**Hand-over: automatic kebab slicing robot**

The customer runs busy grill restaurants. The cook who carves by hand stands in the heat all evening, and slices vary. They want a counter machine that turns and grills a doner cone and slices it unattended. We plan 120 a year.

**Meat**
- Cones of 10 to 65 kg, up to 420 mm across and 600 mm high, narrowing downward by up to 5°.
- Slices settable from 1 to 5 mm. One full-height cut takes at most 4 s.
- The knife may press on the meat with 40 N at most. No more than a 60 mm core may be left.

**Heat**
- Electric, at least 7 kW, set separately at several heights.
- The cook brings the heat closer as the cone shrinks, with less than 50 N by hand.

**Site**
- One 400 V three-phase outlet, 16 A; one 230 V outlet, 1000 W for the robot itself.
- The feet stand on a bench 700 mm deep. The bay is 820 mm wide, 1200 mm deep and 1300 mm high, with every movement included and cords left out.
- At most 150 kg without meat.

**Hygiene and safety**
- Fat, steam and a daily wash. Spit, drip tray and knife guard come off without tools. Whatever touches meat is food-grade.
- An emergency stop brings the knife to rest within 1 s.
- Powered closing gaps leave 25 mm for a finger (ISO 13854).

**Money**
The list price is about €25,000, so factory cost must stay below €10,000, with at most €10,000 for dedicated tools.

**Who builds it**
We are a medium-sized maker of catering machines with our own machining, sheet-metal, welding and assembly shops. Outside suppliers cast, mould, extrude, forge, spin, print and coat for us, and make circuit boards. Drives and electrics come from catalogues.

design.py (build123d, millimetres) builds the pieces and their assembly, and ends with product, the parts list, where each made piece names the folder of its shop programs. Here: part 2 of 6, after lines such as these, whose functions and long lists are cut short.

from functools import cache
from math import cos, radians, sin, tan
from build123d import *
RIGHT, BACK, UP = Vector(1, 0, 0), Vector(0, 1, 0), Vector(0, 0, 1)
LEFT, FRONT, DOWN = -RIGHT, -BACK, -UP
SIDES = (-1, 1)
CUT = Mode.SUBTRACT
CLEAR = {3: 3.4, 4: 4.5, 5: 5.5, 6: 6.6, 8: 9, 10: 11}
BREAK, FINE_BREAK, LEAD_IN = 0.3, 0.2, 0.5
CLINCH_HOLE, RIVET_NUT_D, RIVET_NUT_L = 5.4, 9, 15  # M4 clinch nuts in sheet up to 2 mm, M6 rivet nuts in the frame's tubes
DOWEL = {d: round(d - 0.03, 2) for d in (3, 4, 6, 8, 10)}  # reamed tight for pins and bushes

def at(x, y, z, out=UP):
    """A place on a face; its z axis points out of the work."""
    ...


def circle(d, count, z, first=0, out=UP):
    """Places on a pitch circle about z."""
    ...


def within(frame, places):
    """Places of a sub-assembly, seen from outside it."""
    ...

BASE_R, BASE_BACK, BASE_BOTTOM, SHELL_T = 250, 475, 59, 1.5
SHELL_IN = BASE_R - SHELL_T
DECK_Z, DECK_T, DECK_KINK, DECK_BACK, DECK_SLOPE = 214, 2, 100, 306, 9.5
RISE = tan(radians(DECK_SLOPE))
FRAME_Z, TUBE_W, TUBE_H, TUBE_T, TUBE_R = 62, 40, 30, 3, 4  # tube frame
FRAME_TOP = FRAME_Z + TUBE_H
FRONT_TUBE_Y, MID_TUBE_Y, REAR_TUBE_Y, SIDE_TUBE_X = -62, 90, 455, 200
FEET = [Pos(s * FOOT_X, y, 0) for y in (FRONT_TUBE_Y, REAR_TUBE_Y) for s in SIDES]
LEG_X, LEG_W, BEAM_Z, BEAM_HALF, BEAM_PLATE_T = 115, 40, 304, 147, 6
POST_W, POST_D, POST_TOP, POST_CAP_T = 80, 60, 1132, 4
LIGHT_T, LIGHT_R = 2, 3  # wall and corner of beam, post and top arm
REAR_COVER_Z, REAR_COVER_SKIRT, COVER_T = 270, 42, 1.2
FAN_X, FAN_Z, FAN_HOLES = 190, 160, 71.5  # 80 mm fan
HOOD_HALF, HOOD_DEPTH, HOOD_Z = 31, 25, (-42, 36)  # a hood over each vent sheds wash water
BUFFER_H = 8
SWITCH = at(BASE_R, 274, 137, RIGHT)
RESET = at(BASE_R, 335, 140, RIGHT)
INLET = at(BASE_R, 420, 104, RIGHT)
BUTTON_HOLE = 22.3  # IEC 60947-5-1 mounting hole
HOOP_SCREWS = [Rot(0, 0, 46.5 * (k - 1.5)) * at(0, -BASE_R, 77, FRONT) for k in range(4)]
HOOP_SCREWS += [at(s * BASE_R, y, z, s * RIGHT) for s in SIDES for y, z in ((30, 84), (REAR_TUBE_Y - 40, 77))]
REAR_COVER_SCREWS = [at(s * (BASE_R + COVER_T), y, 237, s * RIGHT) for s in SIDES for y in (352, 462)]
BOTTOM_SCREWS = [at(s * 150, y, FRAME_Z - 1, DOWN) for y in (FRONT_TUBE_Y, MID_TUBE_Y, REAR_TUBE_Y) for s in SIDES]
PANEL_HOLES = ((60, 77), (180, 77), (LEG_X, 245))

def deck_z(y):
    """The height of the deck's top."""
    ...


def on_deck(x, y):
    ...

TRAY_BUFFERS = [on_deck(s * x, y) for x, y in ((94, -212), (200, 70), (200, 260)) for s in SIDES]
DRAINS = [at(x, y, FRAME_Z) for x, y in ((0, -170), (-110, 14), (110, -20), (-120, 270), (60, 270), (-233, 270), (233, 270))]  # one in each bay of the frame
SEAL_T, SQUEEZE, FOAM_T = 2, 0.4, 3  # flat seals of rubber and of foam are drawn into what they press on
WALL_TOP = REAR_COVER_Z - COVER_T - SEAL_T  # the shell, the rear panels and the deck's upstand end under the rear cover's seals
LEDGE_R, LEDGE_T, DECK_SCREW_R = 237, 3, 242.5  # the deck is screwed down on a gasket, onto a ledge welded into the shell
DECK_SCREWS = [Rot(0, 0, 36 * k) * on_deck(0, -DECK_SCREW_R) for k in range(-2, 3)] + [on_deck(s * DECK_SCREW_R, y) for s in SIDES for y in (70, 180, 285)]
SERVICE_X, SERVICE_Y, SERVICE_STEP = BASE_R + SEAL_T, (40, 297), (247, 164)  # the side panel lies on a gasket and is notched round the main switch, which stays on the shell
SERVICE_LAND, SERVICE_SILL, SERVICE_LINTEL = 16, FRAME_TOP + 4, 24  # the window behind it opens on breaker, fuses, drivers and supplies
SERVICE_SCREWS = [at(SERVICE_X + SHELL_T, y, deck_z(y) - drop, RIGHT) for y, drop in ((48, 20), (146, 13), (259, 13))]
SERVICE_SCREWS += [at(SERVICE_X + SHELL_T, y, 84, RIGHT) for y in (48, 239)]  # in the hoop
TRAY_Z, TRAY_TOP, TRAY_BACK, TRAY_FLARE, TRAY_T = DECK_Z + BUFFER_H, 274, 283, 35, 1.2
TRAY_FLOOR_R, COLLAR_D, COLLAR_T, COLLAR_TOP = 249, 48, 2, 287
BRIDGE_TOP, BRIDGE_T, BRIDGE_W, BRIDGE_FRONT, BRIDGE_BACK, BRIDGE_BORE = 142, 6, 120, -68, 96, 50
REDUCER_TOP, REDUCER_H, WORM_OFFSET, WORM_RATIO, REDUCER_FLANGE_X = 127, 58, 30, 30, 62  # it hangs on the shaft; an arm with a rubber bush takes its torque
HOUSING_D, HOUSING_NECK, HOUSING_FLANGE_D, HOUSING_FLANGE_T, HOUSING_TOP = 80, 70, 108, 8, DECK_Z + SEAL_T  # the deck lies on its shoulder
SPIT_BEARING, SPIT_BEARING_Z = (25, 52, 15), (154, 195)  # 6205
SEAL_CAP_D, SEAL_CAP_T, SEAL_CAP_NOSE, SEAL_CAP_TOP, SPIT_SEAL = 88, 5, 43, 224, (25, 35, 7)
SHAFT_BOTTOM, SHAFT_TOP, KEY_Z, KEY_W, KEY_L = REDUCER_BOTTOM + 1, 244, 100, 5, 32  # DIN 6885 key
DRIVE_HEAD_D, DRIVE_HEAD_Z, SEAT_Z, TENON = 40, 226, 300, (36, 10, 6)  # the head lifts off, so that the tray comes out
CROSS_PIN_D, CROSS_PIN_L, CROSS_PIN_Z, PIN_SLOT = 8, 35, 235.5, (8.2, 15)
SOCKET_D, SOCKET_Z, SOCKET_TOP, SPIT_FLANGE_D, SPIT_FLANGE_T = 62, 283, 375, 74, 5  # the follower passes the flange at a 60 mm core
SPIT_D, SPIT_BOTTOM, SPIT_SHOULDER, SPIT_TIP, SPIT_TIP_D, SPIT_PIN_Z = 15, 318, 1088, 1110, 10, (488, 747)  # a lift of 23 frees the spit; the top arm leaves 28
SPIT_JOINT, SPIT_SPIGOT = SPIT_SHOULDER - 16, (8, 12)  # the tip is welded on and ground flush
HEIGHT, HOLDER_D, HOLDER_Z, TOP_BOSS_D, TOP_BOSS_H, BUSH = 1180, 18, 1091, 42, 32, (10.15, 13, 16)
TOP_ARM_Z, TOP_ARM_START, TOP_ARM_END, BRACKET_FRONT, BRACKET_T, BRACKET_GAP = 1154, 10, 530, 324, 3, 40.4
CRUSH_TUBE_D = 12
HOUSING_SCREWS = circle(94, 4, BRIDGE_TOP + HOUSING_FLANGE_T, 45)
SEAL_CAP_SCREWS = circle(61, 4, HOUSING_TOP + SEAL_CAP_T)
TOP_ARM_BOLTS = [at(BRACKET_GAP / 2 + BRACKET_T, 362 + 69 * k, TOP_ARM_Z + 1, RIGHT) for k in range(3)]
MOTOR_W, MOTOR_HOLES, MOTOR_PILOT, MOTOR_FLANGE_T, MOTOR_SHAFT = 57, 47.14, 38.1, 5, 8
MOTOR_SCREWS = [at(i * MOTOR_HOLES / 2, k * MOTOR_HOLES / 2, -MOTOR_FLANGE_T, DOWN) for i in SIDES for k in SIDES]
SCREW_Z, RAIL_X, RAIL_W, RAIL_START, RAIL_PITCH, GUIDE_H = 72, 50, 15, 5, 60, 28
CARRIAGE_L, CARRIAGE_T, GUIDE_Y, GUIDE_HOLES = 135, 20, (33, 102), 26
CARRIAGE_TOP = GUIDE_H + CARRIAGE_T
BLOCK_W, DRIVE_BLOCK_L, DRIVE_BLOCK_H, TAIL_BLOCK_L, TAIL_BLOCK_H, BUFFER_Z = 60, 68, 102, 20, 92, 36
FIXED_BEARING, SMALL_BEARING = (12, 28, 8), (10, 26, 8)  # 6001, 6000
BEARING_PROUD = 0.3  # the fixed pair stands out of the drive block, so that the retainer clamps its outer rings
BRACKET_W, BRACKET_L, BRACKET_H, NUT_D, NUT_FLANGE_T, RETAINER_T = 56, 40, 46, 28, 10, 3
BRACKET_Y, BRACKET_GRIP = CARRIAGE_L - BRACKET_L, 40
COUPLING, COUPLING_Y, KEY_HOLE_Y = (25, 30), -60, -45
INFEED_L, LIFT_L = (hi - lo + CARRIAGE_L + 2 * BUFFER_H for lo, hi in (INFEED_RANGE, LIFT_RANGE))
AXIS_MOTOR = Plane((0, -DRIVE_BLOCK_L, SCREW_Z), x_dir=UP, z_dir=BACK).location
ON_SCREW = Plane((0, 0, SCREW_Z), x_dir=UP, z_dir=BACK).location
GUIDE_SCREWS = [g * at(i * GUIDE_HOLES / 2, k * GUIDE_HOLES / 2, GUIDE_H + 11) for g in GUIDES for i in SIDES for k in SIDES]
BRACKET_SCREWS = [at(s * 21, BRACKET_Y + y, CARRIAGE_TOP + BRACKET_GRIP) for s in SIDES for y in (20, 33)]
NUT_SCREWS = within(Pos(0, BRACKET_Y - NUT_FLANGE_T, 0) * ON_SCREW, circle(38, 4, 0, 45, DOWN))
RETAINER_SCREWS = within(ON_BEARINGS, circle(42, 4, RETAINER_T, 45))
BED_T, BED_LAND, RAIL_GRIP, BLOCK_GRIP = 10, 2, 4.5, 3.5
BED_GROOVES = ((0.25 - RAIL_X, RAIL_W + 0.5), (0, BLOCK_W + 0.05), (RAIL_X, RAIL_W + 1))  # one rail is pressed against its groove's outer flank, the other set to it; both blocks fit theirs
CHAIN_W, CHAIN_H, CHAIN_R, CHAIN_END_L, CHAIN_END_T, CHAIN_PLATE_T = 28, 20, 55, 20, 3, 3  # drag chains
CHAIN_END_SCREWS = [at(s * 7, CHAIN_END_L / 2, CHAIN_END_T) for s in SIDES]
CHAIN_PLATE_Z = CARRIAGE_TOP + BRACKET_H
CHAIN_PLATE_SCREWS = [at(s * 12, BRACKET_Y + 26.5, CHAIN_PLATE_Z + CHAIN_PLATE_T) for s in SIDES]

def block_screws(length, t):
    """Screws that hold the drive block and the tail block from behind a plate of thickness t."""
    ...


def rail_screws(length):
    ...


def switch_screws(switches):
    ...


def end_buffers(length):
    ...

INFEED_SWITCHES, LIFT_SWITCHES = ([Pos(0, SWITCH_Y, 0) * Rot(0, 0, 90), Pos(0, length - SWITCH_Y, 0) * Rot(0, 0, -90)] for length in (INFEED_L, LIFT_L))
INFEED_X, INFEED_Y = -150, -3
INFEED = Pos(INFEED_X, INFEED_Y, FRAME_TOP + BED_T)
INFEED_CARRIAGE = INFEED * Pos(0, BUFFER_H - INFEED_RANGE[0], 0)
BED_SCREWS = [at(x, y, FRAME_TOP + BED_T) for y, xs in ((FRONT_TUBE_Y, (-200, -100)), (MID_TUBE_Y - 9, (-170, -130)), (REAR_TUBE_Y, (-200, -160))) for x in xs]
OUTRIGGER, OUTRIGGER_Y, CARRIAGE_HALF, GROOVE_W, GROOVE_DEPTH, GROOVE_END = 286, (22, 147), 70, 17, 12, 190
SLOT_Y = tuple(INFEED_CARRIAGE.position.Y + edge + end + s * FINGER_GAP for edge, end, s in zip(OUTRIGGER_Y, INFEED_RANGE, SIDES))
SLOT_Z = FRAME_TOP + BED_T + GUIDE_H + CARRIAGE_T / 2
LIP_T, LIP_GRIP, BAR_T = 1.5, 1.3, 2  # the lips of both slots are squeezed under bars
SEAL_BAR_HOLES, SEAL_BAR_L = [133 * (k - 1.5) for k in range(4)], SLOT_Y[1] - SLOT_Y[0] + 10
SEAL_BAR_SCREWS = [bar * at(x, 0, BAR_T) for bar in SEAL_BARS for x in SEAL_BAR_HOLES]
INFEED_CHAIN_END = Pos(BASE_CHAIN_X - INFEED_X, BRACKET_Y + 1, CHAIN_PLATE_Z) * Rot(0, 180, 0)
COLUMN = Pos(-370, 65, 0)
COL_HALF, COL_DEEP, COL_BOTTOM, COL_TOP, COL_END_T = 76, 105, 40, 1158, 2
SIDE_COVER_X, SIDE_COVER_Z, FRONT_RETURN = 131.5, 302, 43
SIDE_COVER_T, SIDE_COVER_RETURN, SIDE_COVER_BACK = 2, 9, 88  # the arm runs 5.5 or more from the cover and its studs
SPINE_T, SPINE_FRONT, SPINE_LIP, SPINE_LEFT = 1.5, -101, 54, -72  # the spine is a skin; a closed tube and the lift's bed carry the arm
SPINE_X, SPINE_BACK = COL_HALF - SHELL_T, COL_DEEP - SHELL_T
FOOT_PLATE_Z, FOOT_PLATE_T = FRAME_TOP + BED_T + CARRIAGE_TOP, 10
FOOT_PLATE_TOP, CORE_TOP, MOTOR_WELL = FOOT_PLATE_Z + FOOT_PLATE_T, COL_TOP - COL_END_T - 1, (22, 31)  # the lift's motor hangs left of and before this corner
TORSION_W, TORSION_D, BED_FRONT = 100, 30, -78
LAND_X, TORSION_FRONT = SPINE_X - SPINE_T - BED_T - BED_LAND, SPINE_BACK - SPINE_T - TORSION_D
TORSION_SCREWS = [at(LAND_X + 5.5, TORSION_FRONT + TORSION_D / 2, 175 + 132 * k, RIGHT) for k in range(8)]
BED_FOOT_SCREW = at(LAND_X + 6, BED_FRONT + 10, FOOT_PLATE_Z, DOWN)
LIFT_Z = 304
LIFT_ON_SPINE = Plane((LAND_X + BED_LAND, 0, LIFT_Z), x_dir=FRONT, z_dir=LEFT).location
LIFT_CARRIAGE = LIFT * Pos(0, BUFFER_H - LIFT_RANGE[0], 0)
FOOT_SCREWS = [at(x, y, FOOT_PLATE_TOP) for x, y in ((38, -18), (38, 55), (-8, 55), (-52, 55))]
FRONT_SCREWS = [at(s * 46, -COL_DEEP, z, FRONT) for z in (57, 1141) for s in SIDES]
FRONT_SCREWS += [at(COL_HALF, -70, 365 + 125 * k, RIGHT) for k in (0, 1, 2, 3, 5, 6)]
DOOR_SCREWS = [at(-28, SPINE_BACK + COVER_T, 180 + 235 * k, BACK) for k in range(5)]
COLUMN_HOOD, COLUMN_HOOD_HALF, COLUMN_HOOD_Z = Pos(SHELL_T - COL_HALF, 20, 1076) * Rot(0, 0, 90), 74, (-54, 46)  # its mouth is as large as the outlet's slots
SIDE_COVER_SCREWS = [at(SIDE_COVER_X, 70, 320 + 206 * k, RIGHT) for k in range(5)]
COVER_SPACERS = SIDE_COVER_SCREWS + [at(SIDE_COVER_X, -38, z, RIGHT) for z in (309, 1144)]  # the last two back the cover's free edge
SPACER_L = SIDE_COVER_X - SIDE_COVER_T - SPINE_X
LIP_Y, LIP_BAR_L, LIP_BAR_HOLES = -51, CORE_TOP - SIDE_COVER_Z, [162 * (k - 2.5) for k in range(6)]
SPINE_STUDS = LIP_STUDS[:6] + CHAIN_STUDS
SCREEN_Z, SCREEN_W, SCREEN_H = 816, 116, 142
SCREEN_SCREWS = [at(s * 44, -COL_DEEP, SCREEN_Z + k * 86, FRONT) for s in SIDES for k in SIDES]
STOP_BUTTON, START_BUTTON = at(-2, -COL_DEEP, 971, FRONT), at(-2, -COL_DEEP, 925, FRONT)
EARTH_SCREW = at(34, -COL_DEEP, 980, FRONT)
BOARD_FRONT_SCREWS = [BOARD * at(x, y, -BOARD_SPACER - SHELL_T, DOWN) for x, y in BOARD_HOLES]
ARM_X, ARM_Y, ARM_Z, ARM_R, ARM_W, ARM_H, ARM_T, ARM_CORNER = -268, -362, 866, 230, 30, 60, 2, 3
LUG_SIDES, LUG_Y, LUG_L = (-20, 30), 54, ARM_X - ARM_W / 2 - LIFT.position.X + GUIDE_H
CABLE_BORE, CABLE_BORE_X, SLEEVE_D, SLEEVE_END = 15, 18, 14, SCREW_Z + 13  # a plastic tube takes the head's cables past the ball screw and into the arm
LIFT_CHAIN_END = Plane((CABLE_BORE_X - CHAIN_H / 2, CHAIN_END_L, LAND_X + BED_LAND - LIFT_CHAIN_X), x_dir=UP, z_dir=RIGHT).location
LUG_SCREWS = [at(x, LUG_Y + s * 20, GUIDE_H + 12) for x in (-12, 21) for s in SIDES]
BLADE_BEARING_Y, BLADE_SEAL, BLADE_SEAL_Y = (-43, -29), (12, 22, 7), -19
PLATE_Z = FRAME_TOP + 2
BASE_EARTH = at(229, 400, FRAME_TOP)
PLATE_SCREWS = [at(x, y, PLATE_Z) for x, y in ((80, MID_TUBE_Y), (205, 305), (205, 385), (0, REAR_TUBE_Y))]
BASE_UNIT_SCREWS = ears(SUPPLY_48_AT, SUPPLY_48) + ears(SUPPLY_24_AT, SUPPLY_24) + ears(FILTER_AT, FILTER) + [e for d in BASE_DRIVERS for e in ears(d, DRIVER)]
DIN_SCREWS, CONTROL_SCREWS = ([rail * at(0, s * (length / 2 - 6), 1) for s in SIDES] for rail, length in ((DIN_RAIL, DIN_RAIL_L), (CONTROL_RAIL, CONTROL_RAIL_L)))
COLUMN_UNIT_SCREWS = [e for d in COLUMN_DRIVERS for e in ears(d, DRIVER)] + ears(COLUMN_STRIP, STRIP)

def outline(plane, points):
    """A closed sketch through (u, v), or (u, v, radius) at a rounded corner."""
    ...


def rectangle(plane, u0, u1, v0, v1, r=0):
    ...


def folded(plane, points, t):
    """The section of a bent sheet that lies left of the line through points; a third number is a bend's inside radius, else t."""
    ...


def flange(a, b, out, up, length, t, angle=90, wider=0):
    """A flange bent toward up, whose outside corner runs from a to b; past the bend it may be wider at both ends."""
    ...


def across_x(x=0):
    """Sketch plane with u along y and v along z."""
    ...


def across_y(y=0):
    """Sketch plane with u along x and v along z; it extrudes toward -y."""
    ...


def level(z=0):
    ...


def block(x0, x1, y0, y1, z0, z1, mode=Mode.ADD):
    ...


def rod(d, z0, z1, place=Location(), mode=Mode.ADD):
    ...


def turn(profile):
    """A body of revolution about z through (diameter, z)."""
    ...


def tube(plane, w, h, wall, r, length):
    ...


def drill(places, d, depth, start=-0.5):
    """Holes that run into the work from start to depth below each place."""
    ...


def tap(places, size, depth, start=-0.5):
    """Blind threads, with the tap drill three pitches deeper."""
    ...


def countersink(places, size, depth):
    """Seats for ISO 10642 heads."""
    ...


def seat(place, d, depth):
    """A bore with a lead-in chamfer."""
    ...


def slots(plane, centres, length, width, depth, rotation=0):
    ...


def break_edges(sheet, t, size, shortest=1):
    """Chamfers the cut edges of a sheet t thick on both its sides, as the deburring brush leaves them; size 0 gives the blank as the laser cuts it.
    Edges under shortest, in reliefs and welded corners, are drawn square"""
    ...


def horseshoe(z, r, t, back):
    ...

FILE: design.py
def make_post_cap():
    with BuildPart() as p:
        extrude(rectangle(Plane.XY, -POST_W / 2, POST_W / 2, -POST_D / 2, POST_D / 2, LIGHT_R), amount=POST_CAP_T)
    return p.part


def make_arm_bracket():
    half, z = BRACKET_GAP / 2 + BRACKET_T, POST_TOP + POST_CAP_T
    with BuildPart() as p:
        path = [(-half, TOP_ARM_Z + TUBE_H / 2), (-half, z), (half, z), (half, TOP_ARM_Z + TUBE_H / 2)]
        extrude(folded(across_y(BASE_BACK + POST_D), path, BRACKET_T), amount=BASE_BACK + POST_D - BRACKET_FRONT)
        drill(TOP_ARM_BOLTS, CLEAR[8], 2 * half + 1)
    return p.part


# Base covers
DECK_PATH = [(DECK_BACK - DECK_T, WALL_TOP), (DECK_BACK - DECK_T, deck_z(DECK_BACK - DECK_T), DECK_T), (DECK_KINK, DECK_Z, DECK_T), (-BASE_R - 1, DECK_Z)]
UNDER_DECK = DECK_T + SEAL_T


def deck_layer(near, far, mode=Mode.ADD):
    """What lies between two depths under the deck's top and behind its upstand."""
    section = folded(across_x(), DECK_PATH, far)
    extrude(section - folded(across_x(), DECK_PATH, near) if near else section, amount=BASE_R + 1, both=True, mode=mode)


def service_outline(x, land, low, lintel):
    """The side panel, or the window that lies a land inside it."""
    (front, back), (step_y, step_z) = SERVICE_Y, SERVICE_STEP
    front, back, step_y, step_z, r = front + land, back - land, step_y - land, step_z + land / 2, 5 if land else 2
    edge = [(front, low, r), (step_y, low, r), (step_y, step_z, r), (back, step_z, r), (back, deck_z(back) - lintel, r), (DECK_KINK, DECK_Z - lintel), (front, DECK_Z - lintel, r)]
    return outline(across_x(x), edge)


def service_window():
    extrude(service_outline(BASE_R, SERVICE_LAND, SERVICE_SILL, SERVICE_LINTEL), amount=FOAM_T, both=True, mode=CUT)


def make_base_shell(brushed=BREAK):
    with BuildPart() as p:
        extrude(horseshoe(BASE_BOTTOM, BASE_R, SHELL_T, BASE_BACK + SHELL_T), amount=WALL_TOP - BASE_BOTTOM)
        extrude(outline(across_x(), [*[c[:2] for c in DECK_PATH], (-BASE_R - 1, WALL_TOP)]), amount=BASE_R + 1, both=True, mode=CUT)
        deck_layer(0, UNDER_DECK, CUT)
        travel = rectangle(across_x(-BASE_R), *SLOT_Y, SLOT_Z - CARRIAGE_T / 2 - 3, SLOT_Z + CARRIAGE_T / 2 + 3, 3)
        extrude(travel, amount=3, both=True, mode=CUT)
        service_window()
        break_edges(p, SHELL_T, brushed)
        drill(HOOP_SCREWS + SERVICE_SCREWS[3:], CLEAR[4], 6)
        drill(REAR_COVER_SCREWS + SEAL_BAR_SCREWS + SERVICE_SCREWS[:3], CLINCH_HOLE, 6)
        drill([SWITCH, RESET], BUTTON_HOLE, 3)
        drill([INLET], 16.3, 3)
    return p.part


def make_deck_ledge():
    with BuildPart() as p:
        extrude(horseshoe(FRAME_TOP, SHELL_IN, SHELL_IN - LEDGE_R, DECK_BACK - 8), amount=WALL_TOP - FRAME_TOP)
        deck_layer(UNDER_DECK, UNDER_DECK + LEDGE_T, Mode.INTERSECT)
        split(bisect_by=Plane(on_deck(0, DECK_BACK - 10).position, z_dir=(0, -1, -RISE)))
        drill(DECK_SCREWS, 4, UNDER_DECK + LEDGE_T + 1)
    return p.part


def make_service_panel(brushed=BREAK):
    with BuildPart() as p:
        extrude(service_outline(SERVICE_X, 0, BASE_BOTTOM, UNDER_DECK), amount=SHELL_T)
        break_edges(p, SHELL_T, brushed)
        drill(SERVICE_SCREWS, CLEAR[4], 2)
    return p.part


def make_deck(brushed=BREAK):
    """Its rear edge stands up under the rear cover, so that no water runs into the bay behind it."""
    with BuildPart() as p:
        extrude(outline(level(FRAME_TOP), [(-BASE_R, BASE_BACK), (-BASE_R, -BASE_R, BASE_R), (BASE_R, -BASE_R, BASE_R), (BASE_R, BASE_BACK)]), amount=REAR_COVER_Z - FRAME_TOP)
        deck_layer(0, DECK_T, Mode.INTERSECT)
        break_edges(p, DECK_T, brushed)
        drill([on_deck(0, 0)], HOUSING_NECK + 3, 3)
        drill(DECK_SCREWS, CLEAR[4], 3)
        drill(TRAY_BUFFERS, CLINCH_HOLE, 4)
    return p.part


def make_bottom_cover(brushed=BREAK):
    r = SHELL_IN - 0.5
    with BuildPart() as p:
        extrude(outline(level(FRAME_Z - 1), [(-r, BASE_BACK, 2), (-r, -r, r), (r, -r, r), (r, BASE_BACK, 2)]), amount=1)
        drill([f * Pos(0, 0, FRAME_Z) for f in FEET], 32, 2)
        drill(DRAINS, 6, 2)
        break_edges(p, 1, brushed)
        drill(BOTTOM_SCREWS, CLEAR[4], 2)
    return p.part


def make_rear_panel():
    with BuildPart() as p:
        x, top = POST_W / 2 + 0.5, WALL_TOP
        edge = [(x, BASE_BOTTOM, 2), (SHELL_IN - 0.5, BASE_BOTTOM, 2), (SHELL_IN - 0.5, top, 2), (x, top, 2)]
        extrude(outline(across_y(SHELL_T / 2), edge), amount=SHELL_T)
        drill([at(x, 1, z, BACK) for x, z in PANEL_HOLES], CLEAR[4], 3)
        drill([at(FAN_X + i * FAN_HOLES / 2, 1, FAN_Z + k * FAN_HOLES / 2, BACK) for i in SIDES for k in SIDES], CLEAR[4], 3)
        slots(across_y(), [(FAN_X + 8 * k, FAN_Z) for k in range(-3, 4)], 62, 5, 2, 90)
    return p.part


def hood(half, depth, low, top, brushed=0):
    """It is open below; its corners are welded shut."""
    t = COVER_T
    with BuildPart() as p:
        extrude(folded(level(low), [(half, 0), (half, depth), (-half, depth), (-half, 0)], t), amount=top - low - 2 * t)
        for s in SIDES:
            block(*sorted((s * (half - t), s * half)), 0, depth - 2 * t - 0.5, top - 3 * t, top)
        flange((2 * t + 0.5 - half, depth, top), (half - 2 * t - 0.5, depth, top), UP, FRONT, depth, t, wider=t + 0.3)
        break_edges(p, t, brushed, half)
    return p.part


def make_vent_hood():
    return hood(HOOD_HALF, HOOD_DEPTH, *HOOD_Z)


def make_rear_cover(brushed=FINE_BREAK):
    """A lid over the shell's raised walls and the deck's upstand; its front corners are welded shut."""
    t, half, back, low = COVER_T, BASE_R + COVER_T, BASE_BACK + SHELL_T, REAR_COVER_Z - REAR_COVER_SKIRT
    front, notch = DECK_BACK - DECK_T - 2 * t, deck_z(DECK_BACK) + 3
    with BuildPart() as p:
        extrude(folded(across_y(back), [(half, low), (half, REAR_COVER_Z), (-half, REAR_COVER_Z), (-half, low)], t), amount=back - front - 2 * t)
        flange((2 * t + 0.5 - half, front, REAR_COVER_Z), (half - 2 * t - 0.5, front, REAR_COVER_Z), FRONT, DOWN, REAR_COVER_Z - notch, t, wider=t + 0.3)
        for s in SIDES:
            block(*sorted((s * BASE_R, s * half)), front, front + 3 * t, notch, REAR_COVER_Z - 2 * t - 0.5)
            extrude(rectangle(across_x(s * half), front - 9, 338, low - 9, notch, 2), amount=1.3, both=True, mode=CUT)
            extrude(rectangle(level(REAR_COVER_Z), s * LEG_X - 22, s * LEG_X + 22, REAR_TUBE_Y - 22, back + 9, 3), amount=2, both=True, mode=CUT)
        extrude(rectangle(level(REAR_COVER_Z), -POST_W / 2 - 2, POST_W / 2 + 2, BASE_BACK - 1, back + 9, 1), amount=2, both=True, mode=CUT)
        break_edges(p, t, brushed, REAR_COVER_SKIRT / 2)
        drill(REAR_COVER_SCREWS, CLEAR[4], 2)
    return p.part


def make_electrical_plate():
    front, back = MID_TUBE_Y + TUBE_W / 2 + 2, REAR_TUBE_Y - TUBE_W / 2 - 2
    edge = [(-44, front), (68, front), (68, MID_TUBE_Y - 12), (100, MID_TUBE_Y - 12), (100, MID_TUBE_Y + 7), (236, MID_TUBE_Y + 7), (236, back), (30, back), (30, REAR_TUBE_Y + 12), (-44, REAR_TUBE_Y + 12)]
    with BuildPart() as p:
        extrude(outline(level(FRAME_TOP), [(*c, 3) for c in edge]), amount=PLATE_Z - FRAME_TOP)
        drill(PLATE_SCREWS, CLEAR[4], 3)
        drill(BASE_UNIT_SCREWS + DIN_SCREWS, CLINCH_HOLE, 5)
        drill([BASE_EARTH], 4, 1, -3)
    return p.part


# Tray, TIG-welded and polished
FLARE = tan(radians(TRAY_FLARE))
TRAY_REAR_Z = TRAY_Z + (TRAY_BACK - DECK_KINK) * RISE
RIM_R, RIM_REAR_X = BASE_R + (TRAY_TOP - TRAY_Z) * FLARE, BASE_R + (TRAY_TOP - TRAY_REAR_Z) * FLARE


def make_tray_floor(brushed=BREAK):
    r, top = TRAY_FLOOR_R, TRAY_TOP
    with BuildPart() as p:
        path = [(0, TRAY_Z), (DECK_KINK, TRAY_Z), (TRAY_BACK, TRAY_REAR_Z), (TRAY_BACK, top)]
        extrude(folded(across_x(-r), path, TRAY_T), amount=2 * r)
        extrude(outline(level(TRAY_Z), [(-r, 1), (-r, -r, r), (r, -r, r), (r, 1)]), amount=TRAY_T)
        wall = [(s * x, z) for s, way in ((1, 1), (-1, -1)) for x, z in ((r, TRAY_REAR_Z + 3), (r + 1.6, TRAY_REAR_Z + 3), (RIM_REAR_X - 1.5, top))[::way]]
        extrude(outline(across_y(TRAY_BACK), wall), amount=TRAY_T)
        break_edges(p, TRAY_T, brushed)
        drill([at(0, 0, TRAY_Z + TRAY_T)], COLLAR_D - 2 * COLLAR_T, 2)
    return p.part


def rim_section(side, y, foot, brim):
    """Across the tray's rim: its foot is welded to the floor on the inside, and the other three edges are broken."""
    foot, brim = Vector(foot), Vector(brim)
    down, inward = (foot - brim).normalized(), Vector(-cos(radians(TRAY_FLARE)), sin(radians(TRAY_FLARE)))
    low = [foot + inward * TRAY_T, foot + inward * FINE_BREAK, foot - down * FINE_BREAK]
    high = [brim + down * below + inward * depth for below, depth in ((FINE_BREAK, 0), (0, FINE_BREAK), (0, TRAY_T - FINE_BREAK), (FINE_BREAK, TRAY_T))]
    return outline(across_y(y), [(side * q.X, q.Y) for q in low + high])


def make_tray_rim():
    front, rear = ((BASE_R, TRAY_Z), (RIM_R, TRAY_TOP)), ((BASE_R, TRAY_REAR_Z), (RIM_REAR_X, TRAY_TOP))
    with BuildPart() as p:
        revolve(rim_section(-1, 0, *front), Axis.Z, 180)
        for s in SIDES:
            extrude(rim_section(s, 0, *front), amount=DECK_KINK, dir=BACK)
            loft([rim_section(s, DECK_KINK, *front), rim_section(s, TRAY_BACK, *rear)], ruled=True)
        chamfer(p.edges().group_by(Axis.Y)[-1].filter_by(lambda edge: edge.length > 2 * TRAY_T), FINE_BREAK)
    return p.part


def make_tray_collar():
    with BuildPart() as p:
        rod(COLLAR_D, 0, COLLAR_TOP - TRAY_Z - TRAY_T)
        rod(COLLAR_D - 2 * COLLAR_T, 0, COLLAR_TOP, mode=CUT)
    return p.part


# Spit drive
BEARINGS_TOP = SPIT_BEARING_Z[1] + SPIT_BEARING[2]
SPIT_SPACER_L = SPIT_BEARING_Z[1] - SPIT_BEARING_Z[0] - SPIT_BEARING[2]
HOUSING_OUTSIDE = [(BRIDGE_BORE - 1.3, BRIDGE_TOP - 3), (BRIDGE_BORE - 0.3, BRIDGE_TOP - 2.5), (BRIDGE_BORE - 0.3, BRIDGE_TOP), (HOUSING_FLANGE_D, BRIDGE_TOP),
                   (HOUSING_FLANGE_D, BRIDGE_TOP + HOUSING_FLANGE_T), (HOUSING_D, BRIDGE_TOP + HOUSING_FLANGE_T), (HOUSING_D, DECK_Z - DECK_T),
                   (HOUSING_NECK, DECK_Z - DECK_T), (HOUSING_NECK, HOUSING_TOP)]
HOUSING_INSIDE = [(SPIT_BEARING[1] + 1, HOUSING_TOP), (SPIT_BEARING[1], HOUSING_TOP - 0.5), (SPIT_BEARING[1], SPIT_BEARING_Z[0]), (42, SPIT_BEARING_Z[0]), (42, BRIDGE_TOP - 3)]


def make_spit_housing():
    with BuildPart() as p:
        turn(HOUSING_OUTSIDE + HOUSING_INSIDE)
        drill(HOUSING_SCREWS, CLEAR[6], HOUSING_FLANGE_T + 1)
        tap(SEAL_CAP_SCREWS, 4, SEAL_CAP_T + 9)
    return p.part


SEAL_CAP_OUTSIDE = [(SPIT_BEARING[1] - 1.1, BEARINGS_TOP + 0.3), (SPIT_BEARING[1] - 0.1, BEARINGS_TOP + 0.8), (SPIT_BEARING[1] - 0.1, HOUSING_TOP), (SEAL_CAP_D, HOUSING_TOP),
                    (SEAL_CAP_D, HOUSING_TOP + SEAL_CAP_T), (SEAL_CAP_NOSE, HOUSING_TOP + SEAL_CAP_T), (SEAL_CAP_NOSE, SEAL_CAP_TOP - 1), (SEAL_CAP_NOSE - 2, SEAL_CAP_TOP)]
SEAL_CAP_INSIDE = [(SPIT_SEAL[1] + 1, SEAL_CAP_TOP), (SPIT_SEAL[1], SEAL_CAP_TOP - 0.5), (SPIT_SEAL[1], SEAL_CAP_TOP - SPIT_SEAL[2]), (28, SEAL_CAP_TOP - SPIT_SEAL[2]),
                   (28, HOUSING_TOP - 1), (44, HOUSING_TOP - 1), (44, BEARINGS_TOP + 0.3)]


def make_seal_cap():
    with BuildPart() as p:
        turn(SEAL_CAP_OUTSIDE + SEAL_CAP_INSIDE)
        countersink(SEAL_CAP_SCREWS, 4, SEAL_CAP_T + 1)
    return p.part


def sleeve(bore, d, length):
    with BuildPart() as p:
        rod(d, 0, length)
        rod(bore, 0, length, mode=CUT)
    return p.part


def bush(bore, d, length):
    """A turned sleeve with its edges broken."""
    c = BREAK
    with BuildPart() as p:
        turn([(bore, c), (bore + 2 * c, 0), (d - 2 * c, 0), (d, c), (d, length - c), (d - 2 * c, length), (bore + 2 * c, length), (bore, length - c)])
    return p.part


SPIT_SPACERS, BLADE_SPACERS = ((45, 51.8), (25.2, 31)), ((22, 25.8), (10.2, 14))
BLADE_SPACER_L = BLADE_BEARING_Y[1] - BLADE_BEARING_Y[0] - SMALL_BEARING[2]


def make_spit_outer_spacer():
    return bush(*SPIT_SPACERS[0], SPIT_SPACER_L)


def make_spit_inner_spacer():
    return bush(*SPIT_SPACERS[1], SPIT_SPACER_L)


CIRCLIP_GROOVE = (23.9, SPIT_BEARING_Z[0] - 1.3, SPIT_BEARING_Z[0])  # DIN 471, 25 mm
SHAFT_OUTSIDE = [(12.97, SHAFT_BOTTOM), (13.97, SHAFT_BOTTOM + 0.5), (13.97, REDUCER_TOP), (20, REDUCER_TOP), (20, 146), (25, 148), (25, BEARINGS_TOP), (31, BEARINGS_TOP),
                 (31, BEARINGS_TOP + 4), (25, BEARINGS_TOP + 4), (25, DRIVE_HEAD_Z - 2), (23.5, DRIVE_HEAD_Z), (19.9, DRIVE_HEAD_Z), (19.9, SHAFT_TOP - 1), (17.9, SHAFT_TOP)]
SHAFT_THREAD = 9
KEYWAY_X = 4


def make_spit_shaft():
    with BuildPart() as p:
        turn([(0, SHAFT_BOTTOM), *SHAFT_OUTSIDE, (0, SHAFT_TOP)])
        rod(26, *CIRCLIP_GROOVE[1:], mode=CUT)
        rod(*CIRCLIP_GROOVE)
        slots(across_x(KEYWAY_X + 3), [(0, KEY_Z)], KEY_L, KEY_W, 3, 90)
        drill([at(10, 0, CROSS_PIN_Z, RIGHT)], CROSS_PIN_D, 21)
        drill([at(0, 0, SHAFT_TOP)], 5, SHAFT_TOP - CROSS_PIN_Z)
        tap([at(0, 0, SHAFT_BOTTOM, DOWN)], 5, SHAFT_THREAD)
    return p.part


DRIVE_HEAD_OUTSIDE = [(DRIVE_HEAD_D - 1, DRIVE_HEAD_Z), (DRIVE_HEAD_D, DRIVE_HEAD_Z + 0.5), (DRIVE_HEAD_D, SEAT_Z - 1), (DRIVE_HEAD_D - 2, SEAT_Z)]
DRIVE_HEAD_INSIDE = [(20, SHAFT_TOP + 2), (20, DRIVE_HEAD_Z + LEAD_IN), (20 + 2 * LEAD_IN, DRIVE_HEAD_Z)]


def make_drive_head():
    with BuildPart() as p:
        turn([*DRIVE_HEAD_OUTSIDE, (0, SEAT_Z), (0, SHAFT_TOP + 2), *DRIVE_HEAD_INSIDE])
        block(-DRIVE_HEAD_D, DRIVE_HEAD_D, -PIN_SLOT[0] / 2, PIN_SLOT[0] / 2, DRIVE_HEAD_Z, DRIVE_HEAD_Z + PIN_SLOT[1], CUT)
        with BuildSketch(level(SEAT_Z)):
            SlotOverall(*TENON[:2])
        extrude(amount=TENON[2])
    return p.part


# Spit
SOCKET_OUTSIDE = [(SOCKET_D - 1, SOCKET_Z), (SOCKET_D, SOCKET_Z + 0.5), (SOCKET_D, SOCKET_TOP)]
SOCKET_INSIDE = [(SPIT_D + 0.25, SOCKET_TOP), (SPIT_D + 0.25, SEAT_Z), (DRIVE_HEAD_D + 0.2, SEAT_Z), (DRIVE_HEAD_D + 0.2, COLLAR_TOP + 4),
                 (COLLAR_D + 4, COLLAR_TOP + 2), (COLLAR_D + 4, SOCKET_Z)]
TENON_GROOVE = (TENON[0] + 1, TENON[1] + 0.2, TENON[2] + 1)


def make_spit_socket():
    with BuildPart() as p:
        turn(SOCKET_OUTSIDE + SOCKET_INSIDE)
        slots(level(SEAT_Z), [(0, 0)], *TENON_GROOVE)
    return p.part


def make_spit_flange():
    return sleeve(SPIT_D + 0.3, SPIT_FLANGE_D, SPIT_FLANGE_T)


SPIT_POINT = [(SPIT_SPIGOT[0] - 1.1, SPIT_JOINT - SPIT_SPIGOT[1]), (SPIT_SPIGOT[0] - 0.1, SPIT_JOINT - SPIT_SPIGOT[1] + 0.5), (SPIT_SPIGOT[0] - 0.1, SPIT_JOINT), (SPIT_D, SPIT_JOINT),
              (SPIT_D, SPIT_SHOULDER - 2), (SPIT_TIP_D, SPIT_SHOULDER + 2), (SPIT_TIP_D, SPIT_TIP - 5), (3, SPIT_TIP)]


def make_spit_rod():
    d, floor = SPIT_SPIGOT[0], SPIT_JOINT - SPIT_SPIGOT[1] - 1.5
    with BuildPart() as p:
        turn([(0, SPIT_BOTTOM), (SPIT_D, SPIT_BOTTOM), (SPIT_D, SPIT_JOINT), (d, SPIT_JOINT), (d, floor), (0, floor - 0.3 * d)])
        drill([at(0, -SPIT_D / 2, z, FRONT) for z in SPIT_PIN_Z], DOWEL[6], SPIT_D + 1)
    return p.part


def make_spit_tip():
    with BuildPart() as p:
        turn([(0, SPIT_POINT[0][1]), *SPIT_POINT, (0, SPIT_TIP)])
    return p.part


# Top arm
TOP_BOSS_Z = TOP_ARM_Z - TOP_BOSS_H / 2
TOP_BOSS_BORE = HOLDER_D + 0.1


def make_top_arm():
    with BuildPart() as p:
        tube(Plane((0, TOP_ARM_START, TOP_ARM_Z), x_dir=LEFT, z_dir=BACK), TUBE_W, TUBE_H, LIGHT_T, TUBE_R, TOP_ARM_END - TOP_ARM_START)
        chamfer(p.edges().group_by(Axis.Y)[-1], BREAK)
        rod(TOP_BOSS_D, TOP_BOSS_Z, HEIGHT, mode=CUT)
        drill(TOP_ARM_BOLTS, CRUSH_TUBE_D + 0.1, BRACKET_GAP + 2 * BRACKET_T)
    return p.part


def make_crush_tube():
    return sleeve(CLEAR[8], CRUSH_TUBE_D, TUBE_W)


def make_top_boss():
    return bush(TOP_BOSS_BORE, TOP_BOSS_D, TOP_BOSS_H)


HOLDER_OUTSIDE = [(HOLDER_D - 1, HOLDER_Z), (HOLDER_D, HOLDER_Z + 0.5), (HOLDER_D, TOP_BOSS_Z + TOP_BOSS_H), (40, TOP_BOSS_Z + TOP_BOSS_H), (40, HEIGHT - 1), (38, HEIGHT)]
HOLDER_INSIDE = [(11, SPIT_TIP + 4), (11, HOLDER_Z + BUSH[2]), (BUSH[1], HOLDER_Z + BUSH[2]), (BUSH[1], HOLDER_Z + 0.5), (BUSH[1] + 1, HOLDER_Z)]
BUSH_D = BUSH[1] + 0.06


def make_top_holder():
    with BuildPart() as p:
        turn([*HOLDER_OUTSIDE, (0, HEIGHT), (0, SPIT_TIP + 4), *HOLDER_INSIDE])
    return p.part


def make_top_bush():
    return bush(BUSH[0], BUSH_D, BUSH[2])


# Pieces that infeed and lift share
BLOCK_CORNER, COUPLING_BORE, KEY_HOLE_D, BLOCK_THREAD = 4, 30, 20, 15
DRIVE_BLOCK_BORE, TAIL_BLOCK_BORE, PILOT_BORE, NUT_BORE = 24, 20, MOTOR_PILOT + 0.1, NUT_D + 0.1
SMALL_SEAT = SMALL_BEARING[1] - 0.01  # M7
TAIL_FLOAT = 4  # the tail's bearing slides in an H7 seat, so that the screw is free to grow
TAIL_GROOVE = (9.6, SMALL_BEARING[2], SMALL_BEARING[2] + 1.1)  # DIN 471, 10 mm
COUNTERBORE = {3: 6.5, 4: 7.5, 5: 9.5, 6: 11}
AXIS_MOTOR_SCREWS = within(AXIS_MOTOR, MOTOR_SCREWS)


def block_outline(y, height):
    """Its foot is square, to fit the bed's groove."""
    return outline(across_y(y), [(-BLOCK_W / 2, 0), (BLOCK_W / 2, 0), (BLOCK_W / 2, height, BLOCK_CORNER), (-BLOCK_W / 2, height, BLOCK_CORNER)])


def make_drive_block():
    with BuildPart() as p:
        extrude(block_outline(0, DRIVE_BLOCK_H), amount=DRIVE_BLOCK_L)
        seat(ON_SCREW, FIXED_BEARING[1], 2 * FIXED_BEARING[2] - BEARING_PROUD)
        drill([ON_SCREW], DRIVE_BLOCK_BORE, DRIVE_BLOCK_L)
        rod(COUPLING_BORE, -DRIVE_BLOCK_L, -22, ON_SCREW, CUT)
        seat(AXIS_MOTOR * Rot(180, 0, 0), PILOT_BORE, 2.5)
        drill([at(0, KEY_HOLE_Y, DRIVE_BLOCK_H)], KEY_HOLE_D, DRIVE_BLOCK_H - SCREW_Z)
        tap(AXIS_MOTOR_SCREWS, 4, MOTOR_FLANGE_T + 9)
        tap(RETAINER_SCREWS, 4, RETAINER_T + 9)
        tap(end_buffers(0)[:1], 4, 8)
        tap(block_screws(0, 0)[:4], 6, BLOCK_THREAD)
    return p.part


def make_tail_block():
    with BuildPart() as p:
        extrude(block_outline(TAIL_BLOCK_L, TAIL_BLOCK_H), amount=TAIL_BLOCK_L)
        seat(ON_SCREW * Rot(180, 0, 0), SMALL_BEARING[1], SMALL_BEARING[2] + TAIL_FLOAT)
        rod(TAIL_BLOCK_BORE, 0, TAIL_BLOCK_L, ON_SCREW, CUT)
        tap(end_buffers(0)[1:], 4, 8)
        tap(block_screws(0, 0)[4:], 6, BLOCK_THREAD)
    return p.part

def make_bearing_retainer():
    with BuildPart() as p:
        extrude(rectangle(Plane.XY, -22, 22, -22, 22, 6), amount=RETAINER_T)
        drill([at(0, 0, RETAINER_T)], 23, RETAINER_T + 1)
        drill(circle(42, 4, RETAINER_T, 45), CLEAR[4], RETAINER_T + 1)
    return p.part


def make_nut_bracket():
    with BuildPart() as p:
        extrude(rectangle(across_y(CARRIAGE_L), -BRACKET_W / 2, BRACKET_W / 2, CARRIAGE_TOP, CARRIAGE_TOP + BRACKET_H, 2), amount=BRACKET_L)
        seat(at(0, BRACKET_Y, SCREW_Z, FRONT), NUT_BORE, BRACKET_L + 1)
        tap(NUT_SCREWS, 5, NUT_FLANGE_T + 12)
        drill(BRACKET_SCREWS, CLEAR[5], BRACKET_GRIP + 1)
        drill(BRACKET_SCREWS, COUNTERBORE[5], 0, -BRACKET_H)
        tap(CHAIN_PLATE_SCREWS, 4, CHAIN_PLATE_T + 8.5)
    return p.part


def carriage_holes():
    drill(GUIDE_SCREWS, CLEAR[4], CARRIAGE_T)
    drill(GUIDE_SCREWS, COUNTERBORE[4], 0, -CARRIAGE_T)
    drill(BRACKET_SCREWS, 5, BRACKET_GRIP + CARRIAGE_T + 1)


COLUMN_ON_CARRIAGE = INFEED_CARRIAGE.inverse() * COLUMN
GROOVE_X = (GROOVE_W / 2 - GROOVE_END, CARRIAGE_HALF + 10)
WELL_X, WELL_Y, _ = (COLUMN_ON_CARRIAGE * Pos(*MOTOR_WELL)).position
OUTRIGGER_EDGE = [(-CARRIAGE_HALF, 0, 4), (CARRIAGE_HALF, 0, 4), (CARRIAGE_HALF, CARRIAGE_L, 4), (12 - CARRIAGE_HALF, CARRIAGE_L, 8), (-CARRIAGE_HALF, OUTRIGGER_Y[1], 4),
                  (-OUTRIGGER, OUTRIGGER_Y[1], 4), (-OUTRIGGER, WELL_Y, 4), (WELL_X, WELL_Y, 8), (WELL_X, OUTRIGGER_Y[0], 4), (-CARRIAGE_HALF, OUTRIGGER_Y[0], 8)]
BEVEL, BEVEL_X, BEVEL_Y = 9, (-135, -89), (OUTRIGGER_Y[0] - 1, OUTRIGGER_Y[1] + 1)  # bevels part the slot's lips


def make_infeed_carriage():
    with BuildPart() as p:
        extrude(outline(level(GUIDE_H), OUTRIGGER_EDGE), amount=CARRIAGE_T)
        slots(level(CARRIAGE_TOP), [(sum(GROOVE_X) / 2, CARRIAGE_L / 2)], GROOVE_X[1] - GROOVE_X[0] + GROOVE_W, GROOVE_W, GROOVE_DEPTH)  # for the column's cables
        for y in BEVEL_Y:
            for z, out in ((CARRIAGE_TOP, UP), (GUIDE_H, DOWN)):
                extrude(outline(across_x(BEVEL_X[0]), [(y - BEVEL, z), (y, z - BEVEL * out.Z), (y + BEVEL, z)]), amount=BEVEL_X[1] - BEVEL_X[0], mode=CUT)
                with Locations(*[at(x, y, z - BEVEL / 2 * out.Z, out) for x in BEVEL_X]):
                    Cone(0, BEVEL, BEVEL, mode=CUT)
        carriage_holes()
        drill(within(COLUMN_ON_CARRIAGE, FOOT_SCREWS), 8, FOOT_PLATE_T + CARRIAGE_T + 1)
    return p.part


REBATE_W, REBATE_DEPTH = 14, 5  # the lift carriage's front edge passes the contact blocks of stop and start


def make_lift_carriage():
    with BuildPart() as p:
        extrude(rectangle(level(GUIDE_H), -CARRIAGE_HALF, CARRIAGE_HALF, 0, CARRIAGE_L, 4), amount=CARRIAGE_T)
        extrude(rectangle(level(CARRIAGE_TOP), CARRIAGE_HALF - REBATE_W, CARRIAGE_HALF, 0, CARRIAGE_L), amount=-REBATE_DEPTH, mode=CUT)
        carriage_holes()
        drill(LUG_SCREWS, CLEAR[6], CARRIAGE_T)
        drill(LUG_SCREWS, COUNTERBORE[6], 0, -CARRIAGE_T)
        drill([at(CABLE_BORE_X, LUG_Y, CARRIAGE_TOP)], CABLE_BORE, CARRIAGE_T + 1)
    return p.part


def make_infeed_chain_plate():
    with BuildPart() as p:
        extrude(rectangle(level(CHAIN_PLATE_Z), -18, INFEED_CHAIN_END.position.X + CHAIN_W / 2, BRACKET_Y, CARRIAGE_L - 3, 3), amount=CHAIN_PLATE_T)
        drill(CHAIN_PLATE_SCREWS, CLEAR[4], CHAIN_PLATE_T + 1)
        drill(within(INFEED_CHAIN_END, CHAIN_END_SCREWS), 3, CHAIN_END_T + CHAIN_PLATE_T + 1)
    return p.part


def make_lift_chain_bracket():
    t, x, top = CHAIN_PLATE_T, LIFT_CHAIN_END.position.X, CARRIAGE_L - 3
    edge = [(-20, 0, 3), (x - 2 * t, 0), (x - 2 * t, top - 22, 3), (20, top - 22, 3), (20, top, 3), (-20, top, 3)]
    with BuildPart() as p:
        extrude(outline(level(CHAIN_PLATE_Z), edge), amount=t)
        flange((x, 0, CHAIN_PLATE_Z), (x, CHAIN_END_L, CHAIN_PLATE_Z), RIGHT, UP, LIFT_CHAIN_END.position.Z + CHAIN_W / 2 - CHAIN_PLATE_Z, t)
        drill(CHAIN_PLATE_SCREWS, CLEAR[4], t + 1)
        drill(within(LIFT_CHAIN_END, CHAIN_END_SCREWS), 3, CHAIN_END_T + t + 1)
    return p.part


def bed(edge, length, switches):
    """A plate with the grooves and holes for rails, blocks and limit switches."""
    extrude(outline(level(-BED_T), edge), amount=BED_T + BED_LAND)
    for x, width in BED_GROOVES:
        block(x - width / 2, x + width / 2, -length, 2 * length, 0, BED_LAND, CUT)
    drill(rail_screws(length), CLEAR[5], RAIL_GRIP + 1)
    drill(rail_screws(length), COUNTERBORE[5], 0, -BED_T)
    drill(block_screws(length, BED_T), CLEAR[6], BED_T + 1)
    drill(switch_screws(switches), 3, BED_T + 5)


SWITCH_LEAD_X = 22
BED_NOTCH = (6, REAR_TUBE_Y - TUBE_W / 2 - 2 - INFEED_Y)  # for the grill's support


def make_infeed_bed():
    front, tongue = FRONT_TUBE_Y - TUBE_W / 2 - INFEED_Y, REAR_TUBE_Y + 16 - INFEED_Y
    edge = [(-CARRIAGE_HALF, front), (CARRIAGE_HALF, front), (CARRIAGE_HALF, BED_NOTCH[1]), BED_NOTCH, (BED_NOTCH[0], tongue), (-CARRIAGE_HALF, tongue)]
    with BuildPart() as p:
        bed([(*c, 8) for c in edge], INFEED_L, INFEED_SWITCHES)
        drill(block_screws(INFEED_L, BLOCK_GRIP), COUNTERBORE[6], 0, -BED_T)
        drill(within(INFEED.inverse(), BED_SCREWS), CLEAR[6], BED_T + 1)
        drill([p * at(SWITCH_LEAD_X, 0, 0) for p in INFEED_SWITCHES], 10, BED_T + 1)
    return p.part


def strap(length, width, holes, d, brushed=0):
    """A bar that clamps a lip."""
    with BuildPart() as p:
        extrude(rectangle(Plane.XY, -length / 2, length / 2, -width / 2, width / 2, 2), amount=BAR_T)
        break_edges(p, BAR_T, brushed)
        drill([at(x, 0, BAR_T) for x in holes], d, BAR_T + 1)
    return p.part


def make_seal_bar(brushed=BREAK):
    return strap(SEAL_BAR_L, 12, SEAL_BAR_HOLES, CLEAR[4], brushed)


def make_lip_bar():
    return strap(LIP_BAR_L, 10, LIP_BAR_HOLES, CLEAR[3] + 0.6)


# Column
COL_SKIN_TOP = COL_TOP - COL_END_T
COLUMN_CABLE = (40, (COLUMN_ON_CARRIAGE.inverse() * Pos(0, CARRIAGE_L / 2, 0)).position.Y)
LUG_SLOT, LUG_SLOT_R = (LUG_SIDES[0] - 2, LUG_SIDES[1] + 2, BUFFER_H + LUG_Y - 35, LIFT_L - BUFFER_H - CARRIAGE_L + LUG_Y + 35), 9


def make_torsion_tube():
    with BuildPart() as p:
        tube(Plane((LAND_X - TORSION_W / 2, TORSION_FRONT + TORSION_D / 2, FOOT_PLATE_TOP), x_dir=RIGHT), TORSION_W, TORSION_D, TUBE_T, TUBE_R, CORE_TOP - FOOT_PLATE_TOP)
        drill(TORSION_SCREWS, RIVET_NUT_D, BED_T)
        drill(DOOR_SCREWS + COLUMN_UNIT_SCREWS[:4], 4, TUBE_T + 4)
    return p.part


def make_lift_bed():
    on_bed, t = LIFT_ON_SPINE.inverse(), BED_T + BED_LAND
    edge = [(x, z - LIFT_Z, 3) for x, z in ((2 - TORSION_FRONT - TORSION_D, FOOT_PLATE_TOP), (-BED_FRONT, FOOT_PLATE_TOP), (-BED_FRONT, CORE_TOP), (2 - TORSION_FRONT - TORSION_D, CORE_TOP))]
    with BuildPart() as p:
        bed(edge, LIFT_L, LIFT_SWITCHES)
        extrude(rectangle(level(-BED_T), *LUG_SLOT, LUG_SLOT_R), amount=t, mode=CUT)
        drill(within(on_bed, TORSION_SCREWS), CLEAR[6], t)
        drill(within(on_bed, TORSION_SCREWS), COUNTERBORE[6], 0, -t)
        drill(within(on_bed, FRONT_SCREWS[4:] + COLUMN_UNIT_SCREWS[4:]), 4, t + 4)
        drill(within(on_bed, COVER_SPACERS), 5, SIDE_COVER_T + SPACER_L + SPINE_T + t + 1)
        tap([on_bed * BED_FOOT_SCREW], 6, FOOT_PLATE_T + 13)
    return p.part


def make_spine(brushed=BREAK):
    path = [(SPINE_LIP, SPINE_FRONT), (SPINE_X, SPINE_FRONT), (SPINE_X, SPINE_BACK), (SPINE_LEFT, SPINE_BACK)]
    front, back = ((COLUMN_ON_CARRIAGE.inverse() * Pos(0, y, 0)).position.Y for y in OUTRIGGER_Y)
    with BuildPart() as p:
        extrude(folded(level(COL_BOTTOM + COL_END_T), path, SPINE_T), amount=COL_SKIN_TOP - COL_BOTTOM - COL_END_T)
        window = rectangle(across_x(SPINE_X), front - 2, back + 2, FOOT_PLATE_Z - CARRIAGE_T - 2, FOOT_PLATE_Z + 1, 2)
        extrude([window, rectangle(Plane(LIFT_ON_SPINE).offset(-BED_T), *LUG_SLOT, LUG_SLOT_R)], amount=SPINE_T + 0.5, both=True, mode=CUT)
        break_edges(p, SPINE_T, brushed)
        drill(within(LIFT_ON_SPINE, block_screws(LIFT_L, BED_T + SPINE_T)), CLEAR[6], SPINE_T + 1)
        drill(FRONT_SCREWS[4:] + DOOR_SCREWS, CLEAR[4], SPINE_T + 2)
        drill(COVER_SPACERS, CLEAR[5], SIDE_COVER_T + SPACER_L + SPINE_T + 0.5)
        drill(SPINE_STUDS, 3, SPINE_T + 1)
    return p.part


def make_column_foot():
    x, y, (well_x, well_y) = SPINE_X - SPINE_T, SPINE_BACK - SPINE_T, MOTOR_WELL
    edge = [(well_x, BED_FRONT - 2), (x, BED_FRONT - 2), (x, y), (SPINE_LEFT + 6, y), (SPINE_LEFT + 6, well_y), (well_x, well_y)]
    with BuildPart() as p:
        extrude(outline(level(FOOT_PLATE_Z), [(*c, 4) for c in edge]), amount=FOOT_PLATE_T)
        drill(FOOT_SCREWS, CLEAR[8], FOOT_PLATE_T + 1)
        drill([BED_FOOT_SCREW], CLEAR[6], FOOT_PLATE_T + 1)
        slots(level(FOOT_PLATE_Z), [(COLUMN_CABLE[0] + 4, COLUMN_CABLE[1])], 28, GROOVE_W + 2, FOOT_PLATE_T)
    return p.part


def column_end(z, way):
    """The tab of the cap or the bottom that the front cover is screwed to."""
    y = SHELL_T - COL_DEEP
    flange((-COL_HALF + 8, y, z), (SPINE_LIP - 0.5, y, z), FRONT, UP * way, 26, COL_END_T)
    drill(FRONT_SCREWS[:4], CLINCH_HOLE, 4)


def make_column_cap():
    y = SHELL_T + 2 * COL_END_T - COL_DEEP
    edge = [(-COL_HALF, y), (SPINE_LIP + 2, y), (SPINE_LIP + 2, -COL_DEEP), (SIDE_COVER_X, -COL_DEEP, 4), (SIDE_COVER_X, SIDE_COVER_BACK, 4),
            (COL_HALF, SIDE_COVER_BACK, 2), (COL_HALF, COL_DEEP, 2), (-COL_HALF, COL_DEEP, 2)]
    with BuildPart() as p:
        extrude(outline(level(COL_SKIN_TOP), edge), amount=COL_END_T)
        column_end(COL_TOP, -1)
    return p.part


def make_column_bottom():
    with BuildPart() as p:
        extrude(rectangle(level(COL_BOTTOM), -73, SPINE_X, SHELL_T + 2 * COL_END_T - COL_DEEP, SPINE_BACK, 2), amount=COL_END_T)
        column_end(COL_BOTTOM, 1)
        slots(level(COL_BOTTOM), [(0, 12 * k) for k in range(-4, 5)], 90, 5, 3)  # air inlet
    return p.part


def make_column_front(brushed=BREAK):
    back = FRONT_RETURN - COL_DEEP
    with BuildPart() as p:
        path = [(-COL_HALF, back), (-COL_HALF, -COL_DEEP), (COL_HALF, -COL_DEEP), (COL_HALF, back)]
        extrude(folded(level(COL_BOTTOM), path, SHELL_T), amount=COL_SKIN_TOP - COL_BOTTOM)
        window = rectangle(across_y(-COL_DEEP), -SCREEN_W / 2 - 0.5, SCREEN_W / 2 + 0.5, SCREEN_Z - SCREEN_H / 2 - 0.5, SCREEN_Z + SCREEN_H / 2 + 0.5, 3)
        extrude(window, amount=2, both=True, mode=CUT)
        break_edges(p, SHELL_T, brushed)
        drill([STOP_BUTTON, START_BUTTON], BUTTON_HOLE, 2)
        drill(FRONT_SCREWS + SCREEN_SCREWS + BOARD_FRONT_SCREWS + [EARTH_SCREW], CLEAR[4], 2)
    return p.part


def make_column_door(brushed=BREAK):
    x, y = SHELL_T - COL_HALF, SPINE_BACK + COVER_T
    with BuildPart() as p:
        extrude(folded(level(COL_BOTTOM), [(-20, y), (x, y), (x, 20 - COL_DEEP)], COVER_T), amount=COL_SKIN_TOP - COL_BOTTOM)
        slots(across_x(x), [(20, 1040 + 12 * k) for k in range(7)], 100, 5, 2)  # air outlet
        break_edges(p, COVER_T, brushed)
        drill(DOOR_SCREWS, CLEAR[4], 2)
    return p.part


def make_column_hood():
    return hood(COLUMN_HOOD_HALF, HOOD_DEPTH, *COLUMN_HOOD_Z)


def make_side_cover(brushed=BREAK):
    path = [(SIDE_COVER_X - SIDE_COVER_RETURN, -COL_DEEP), (SIDE_COVER_X, -COL_DEEP), (SIDE_COVER_X, SIDE_COVER_BACK), (SPINE_X + 0.5, SIDE_COVER_BACK)]
    with BuildPart() as p:
        extrude(folded(level(SIDE_COVER_Z), path, SIDE_COVER_T), amount=COL_SKIN_TOP - SIDE_COVER_Z)
        break_edges(p, SIDE_COVER_T, brushed)
        drill(SIDE_COVER_SCREWS, CLEAR[5], SIDE_COVER_T + 1)
    return p.part


# Arm, TIG-welded with the head's chassis
ARM_CABLE = LIFT_CARRIAGE * at(CABLE_BORE_X, LUG_Y, GUIDE_H - LUG_L)
ARM_PLUG = ARM_CABLE * at(0, 0, -ARM_W, DOWN)
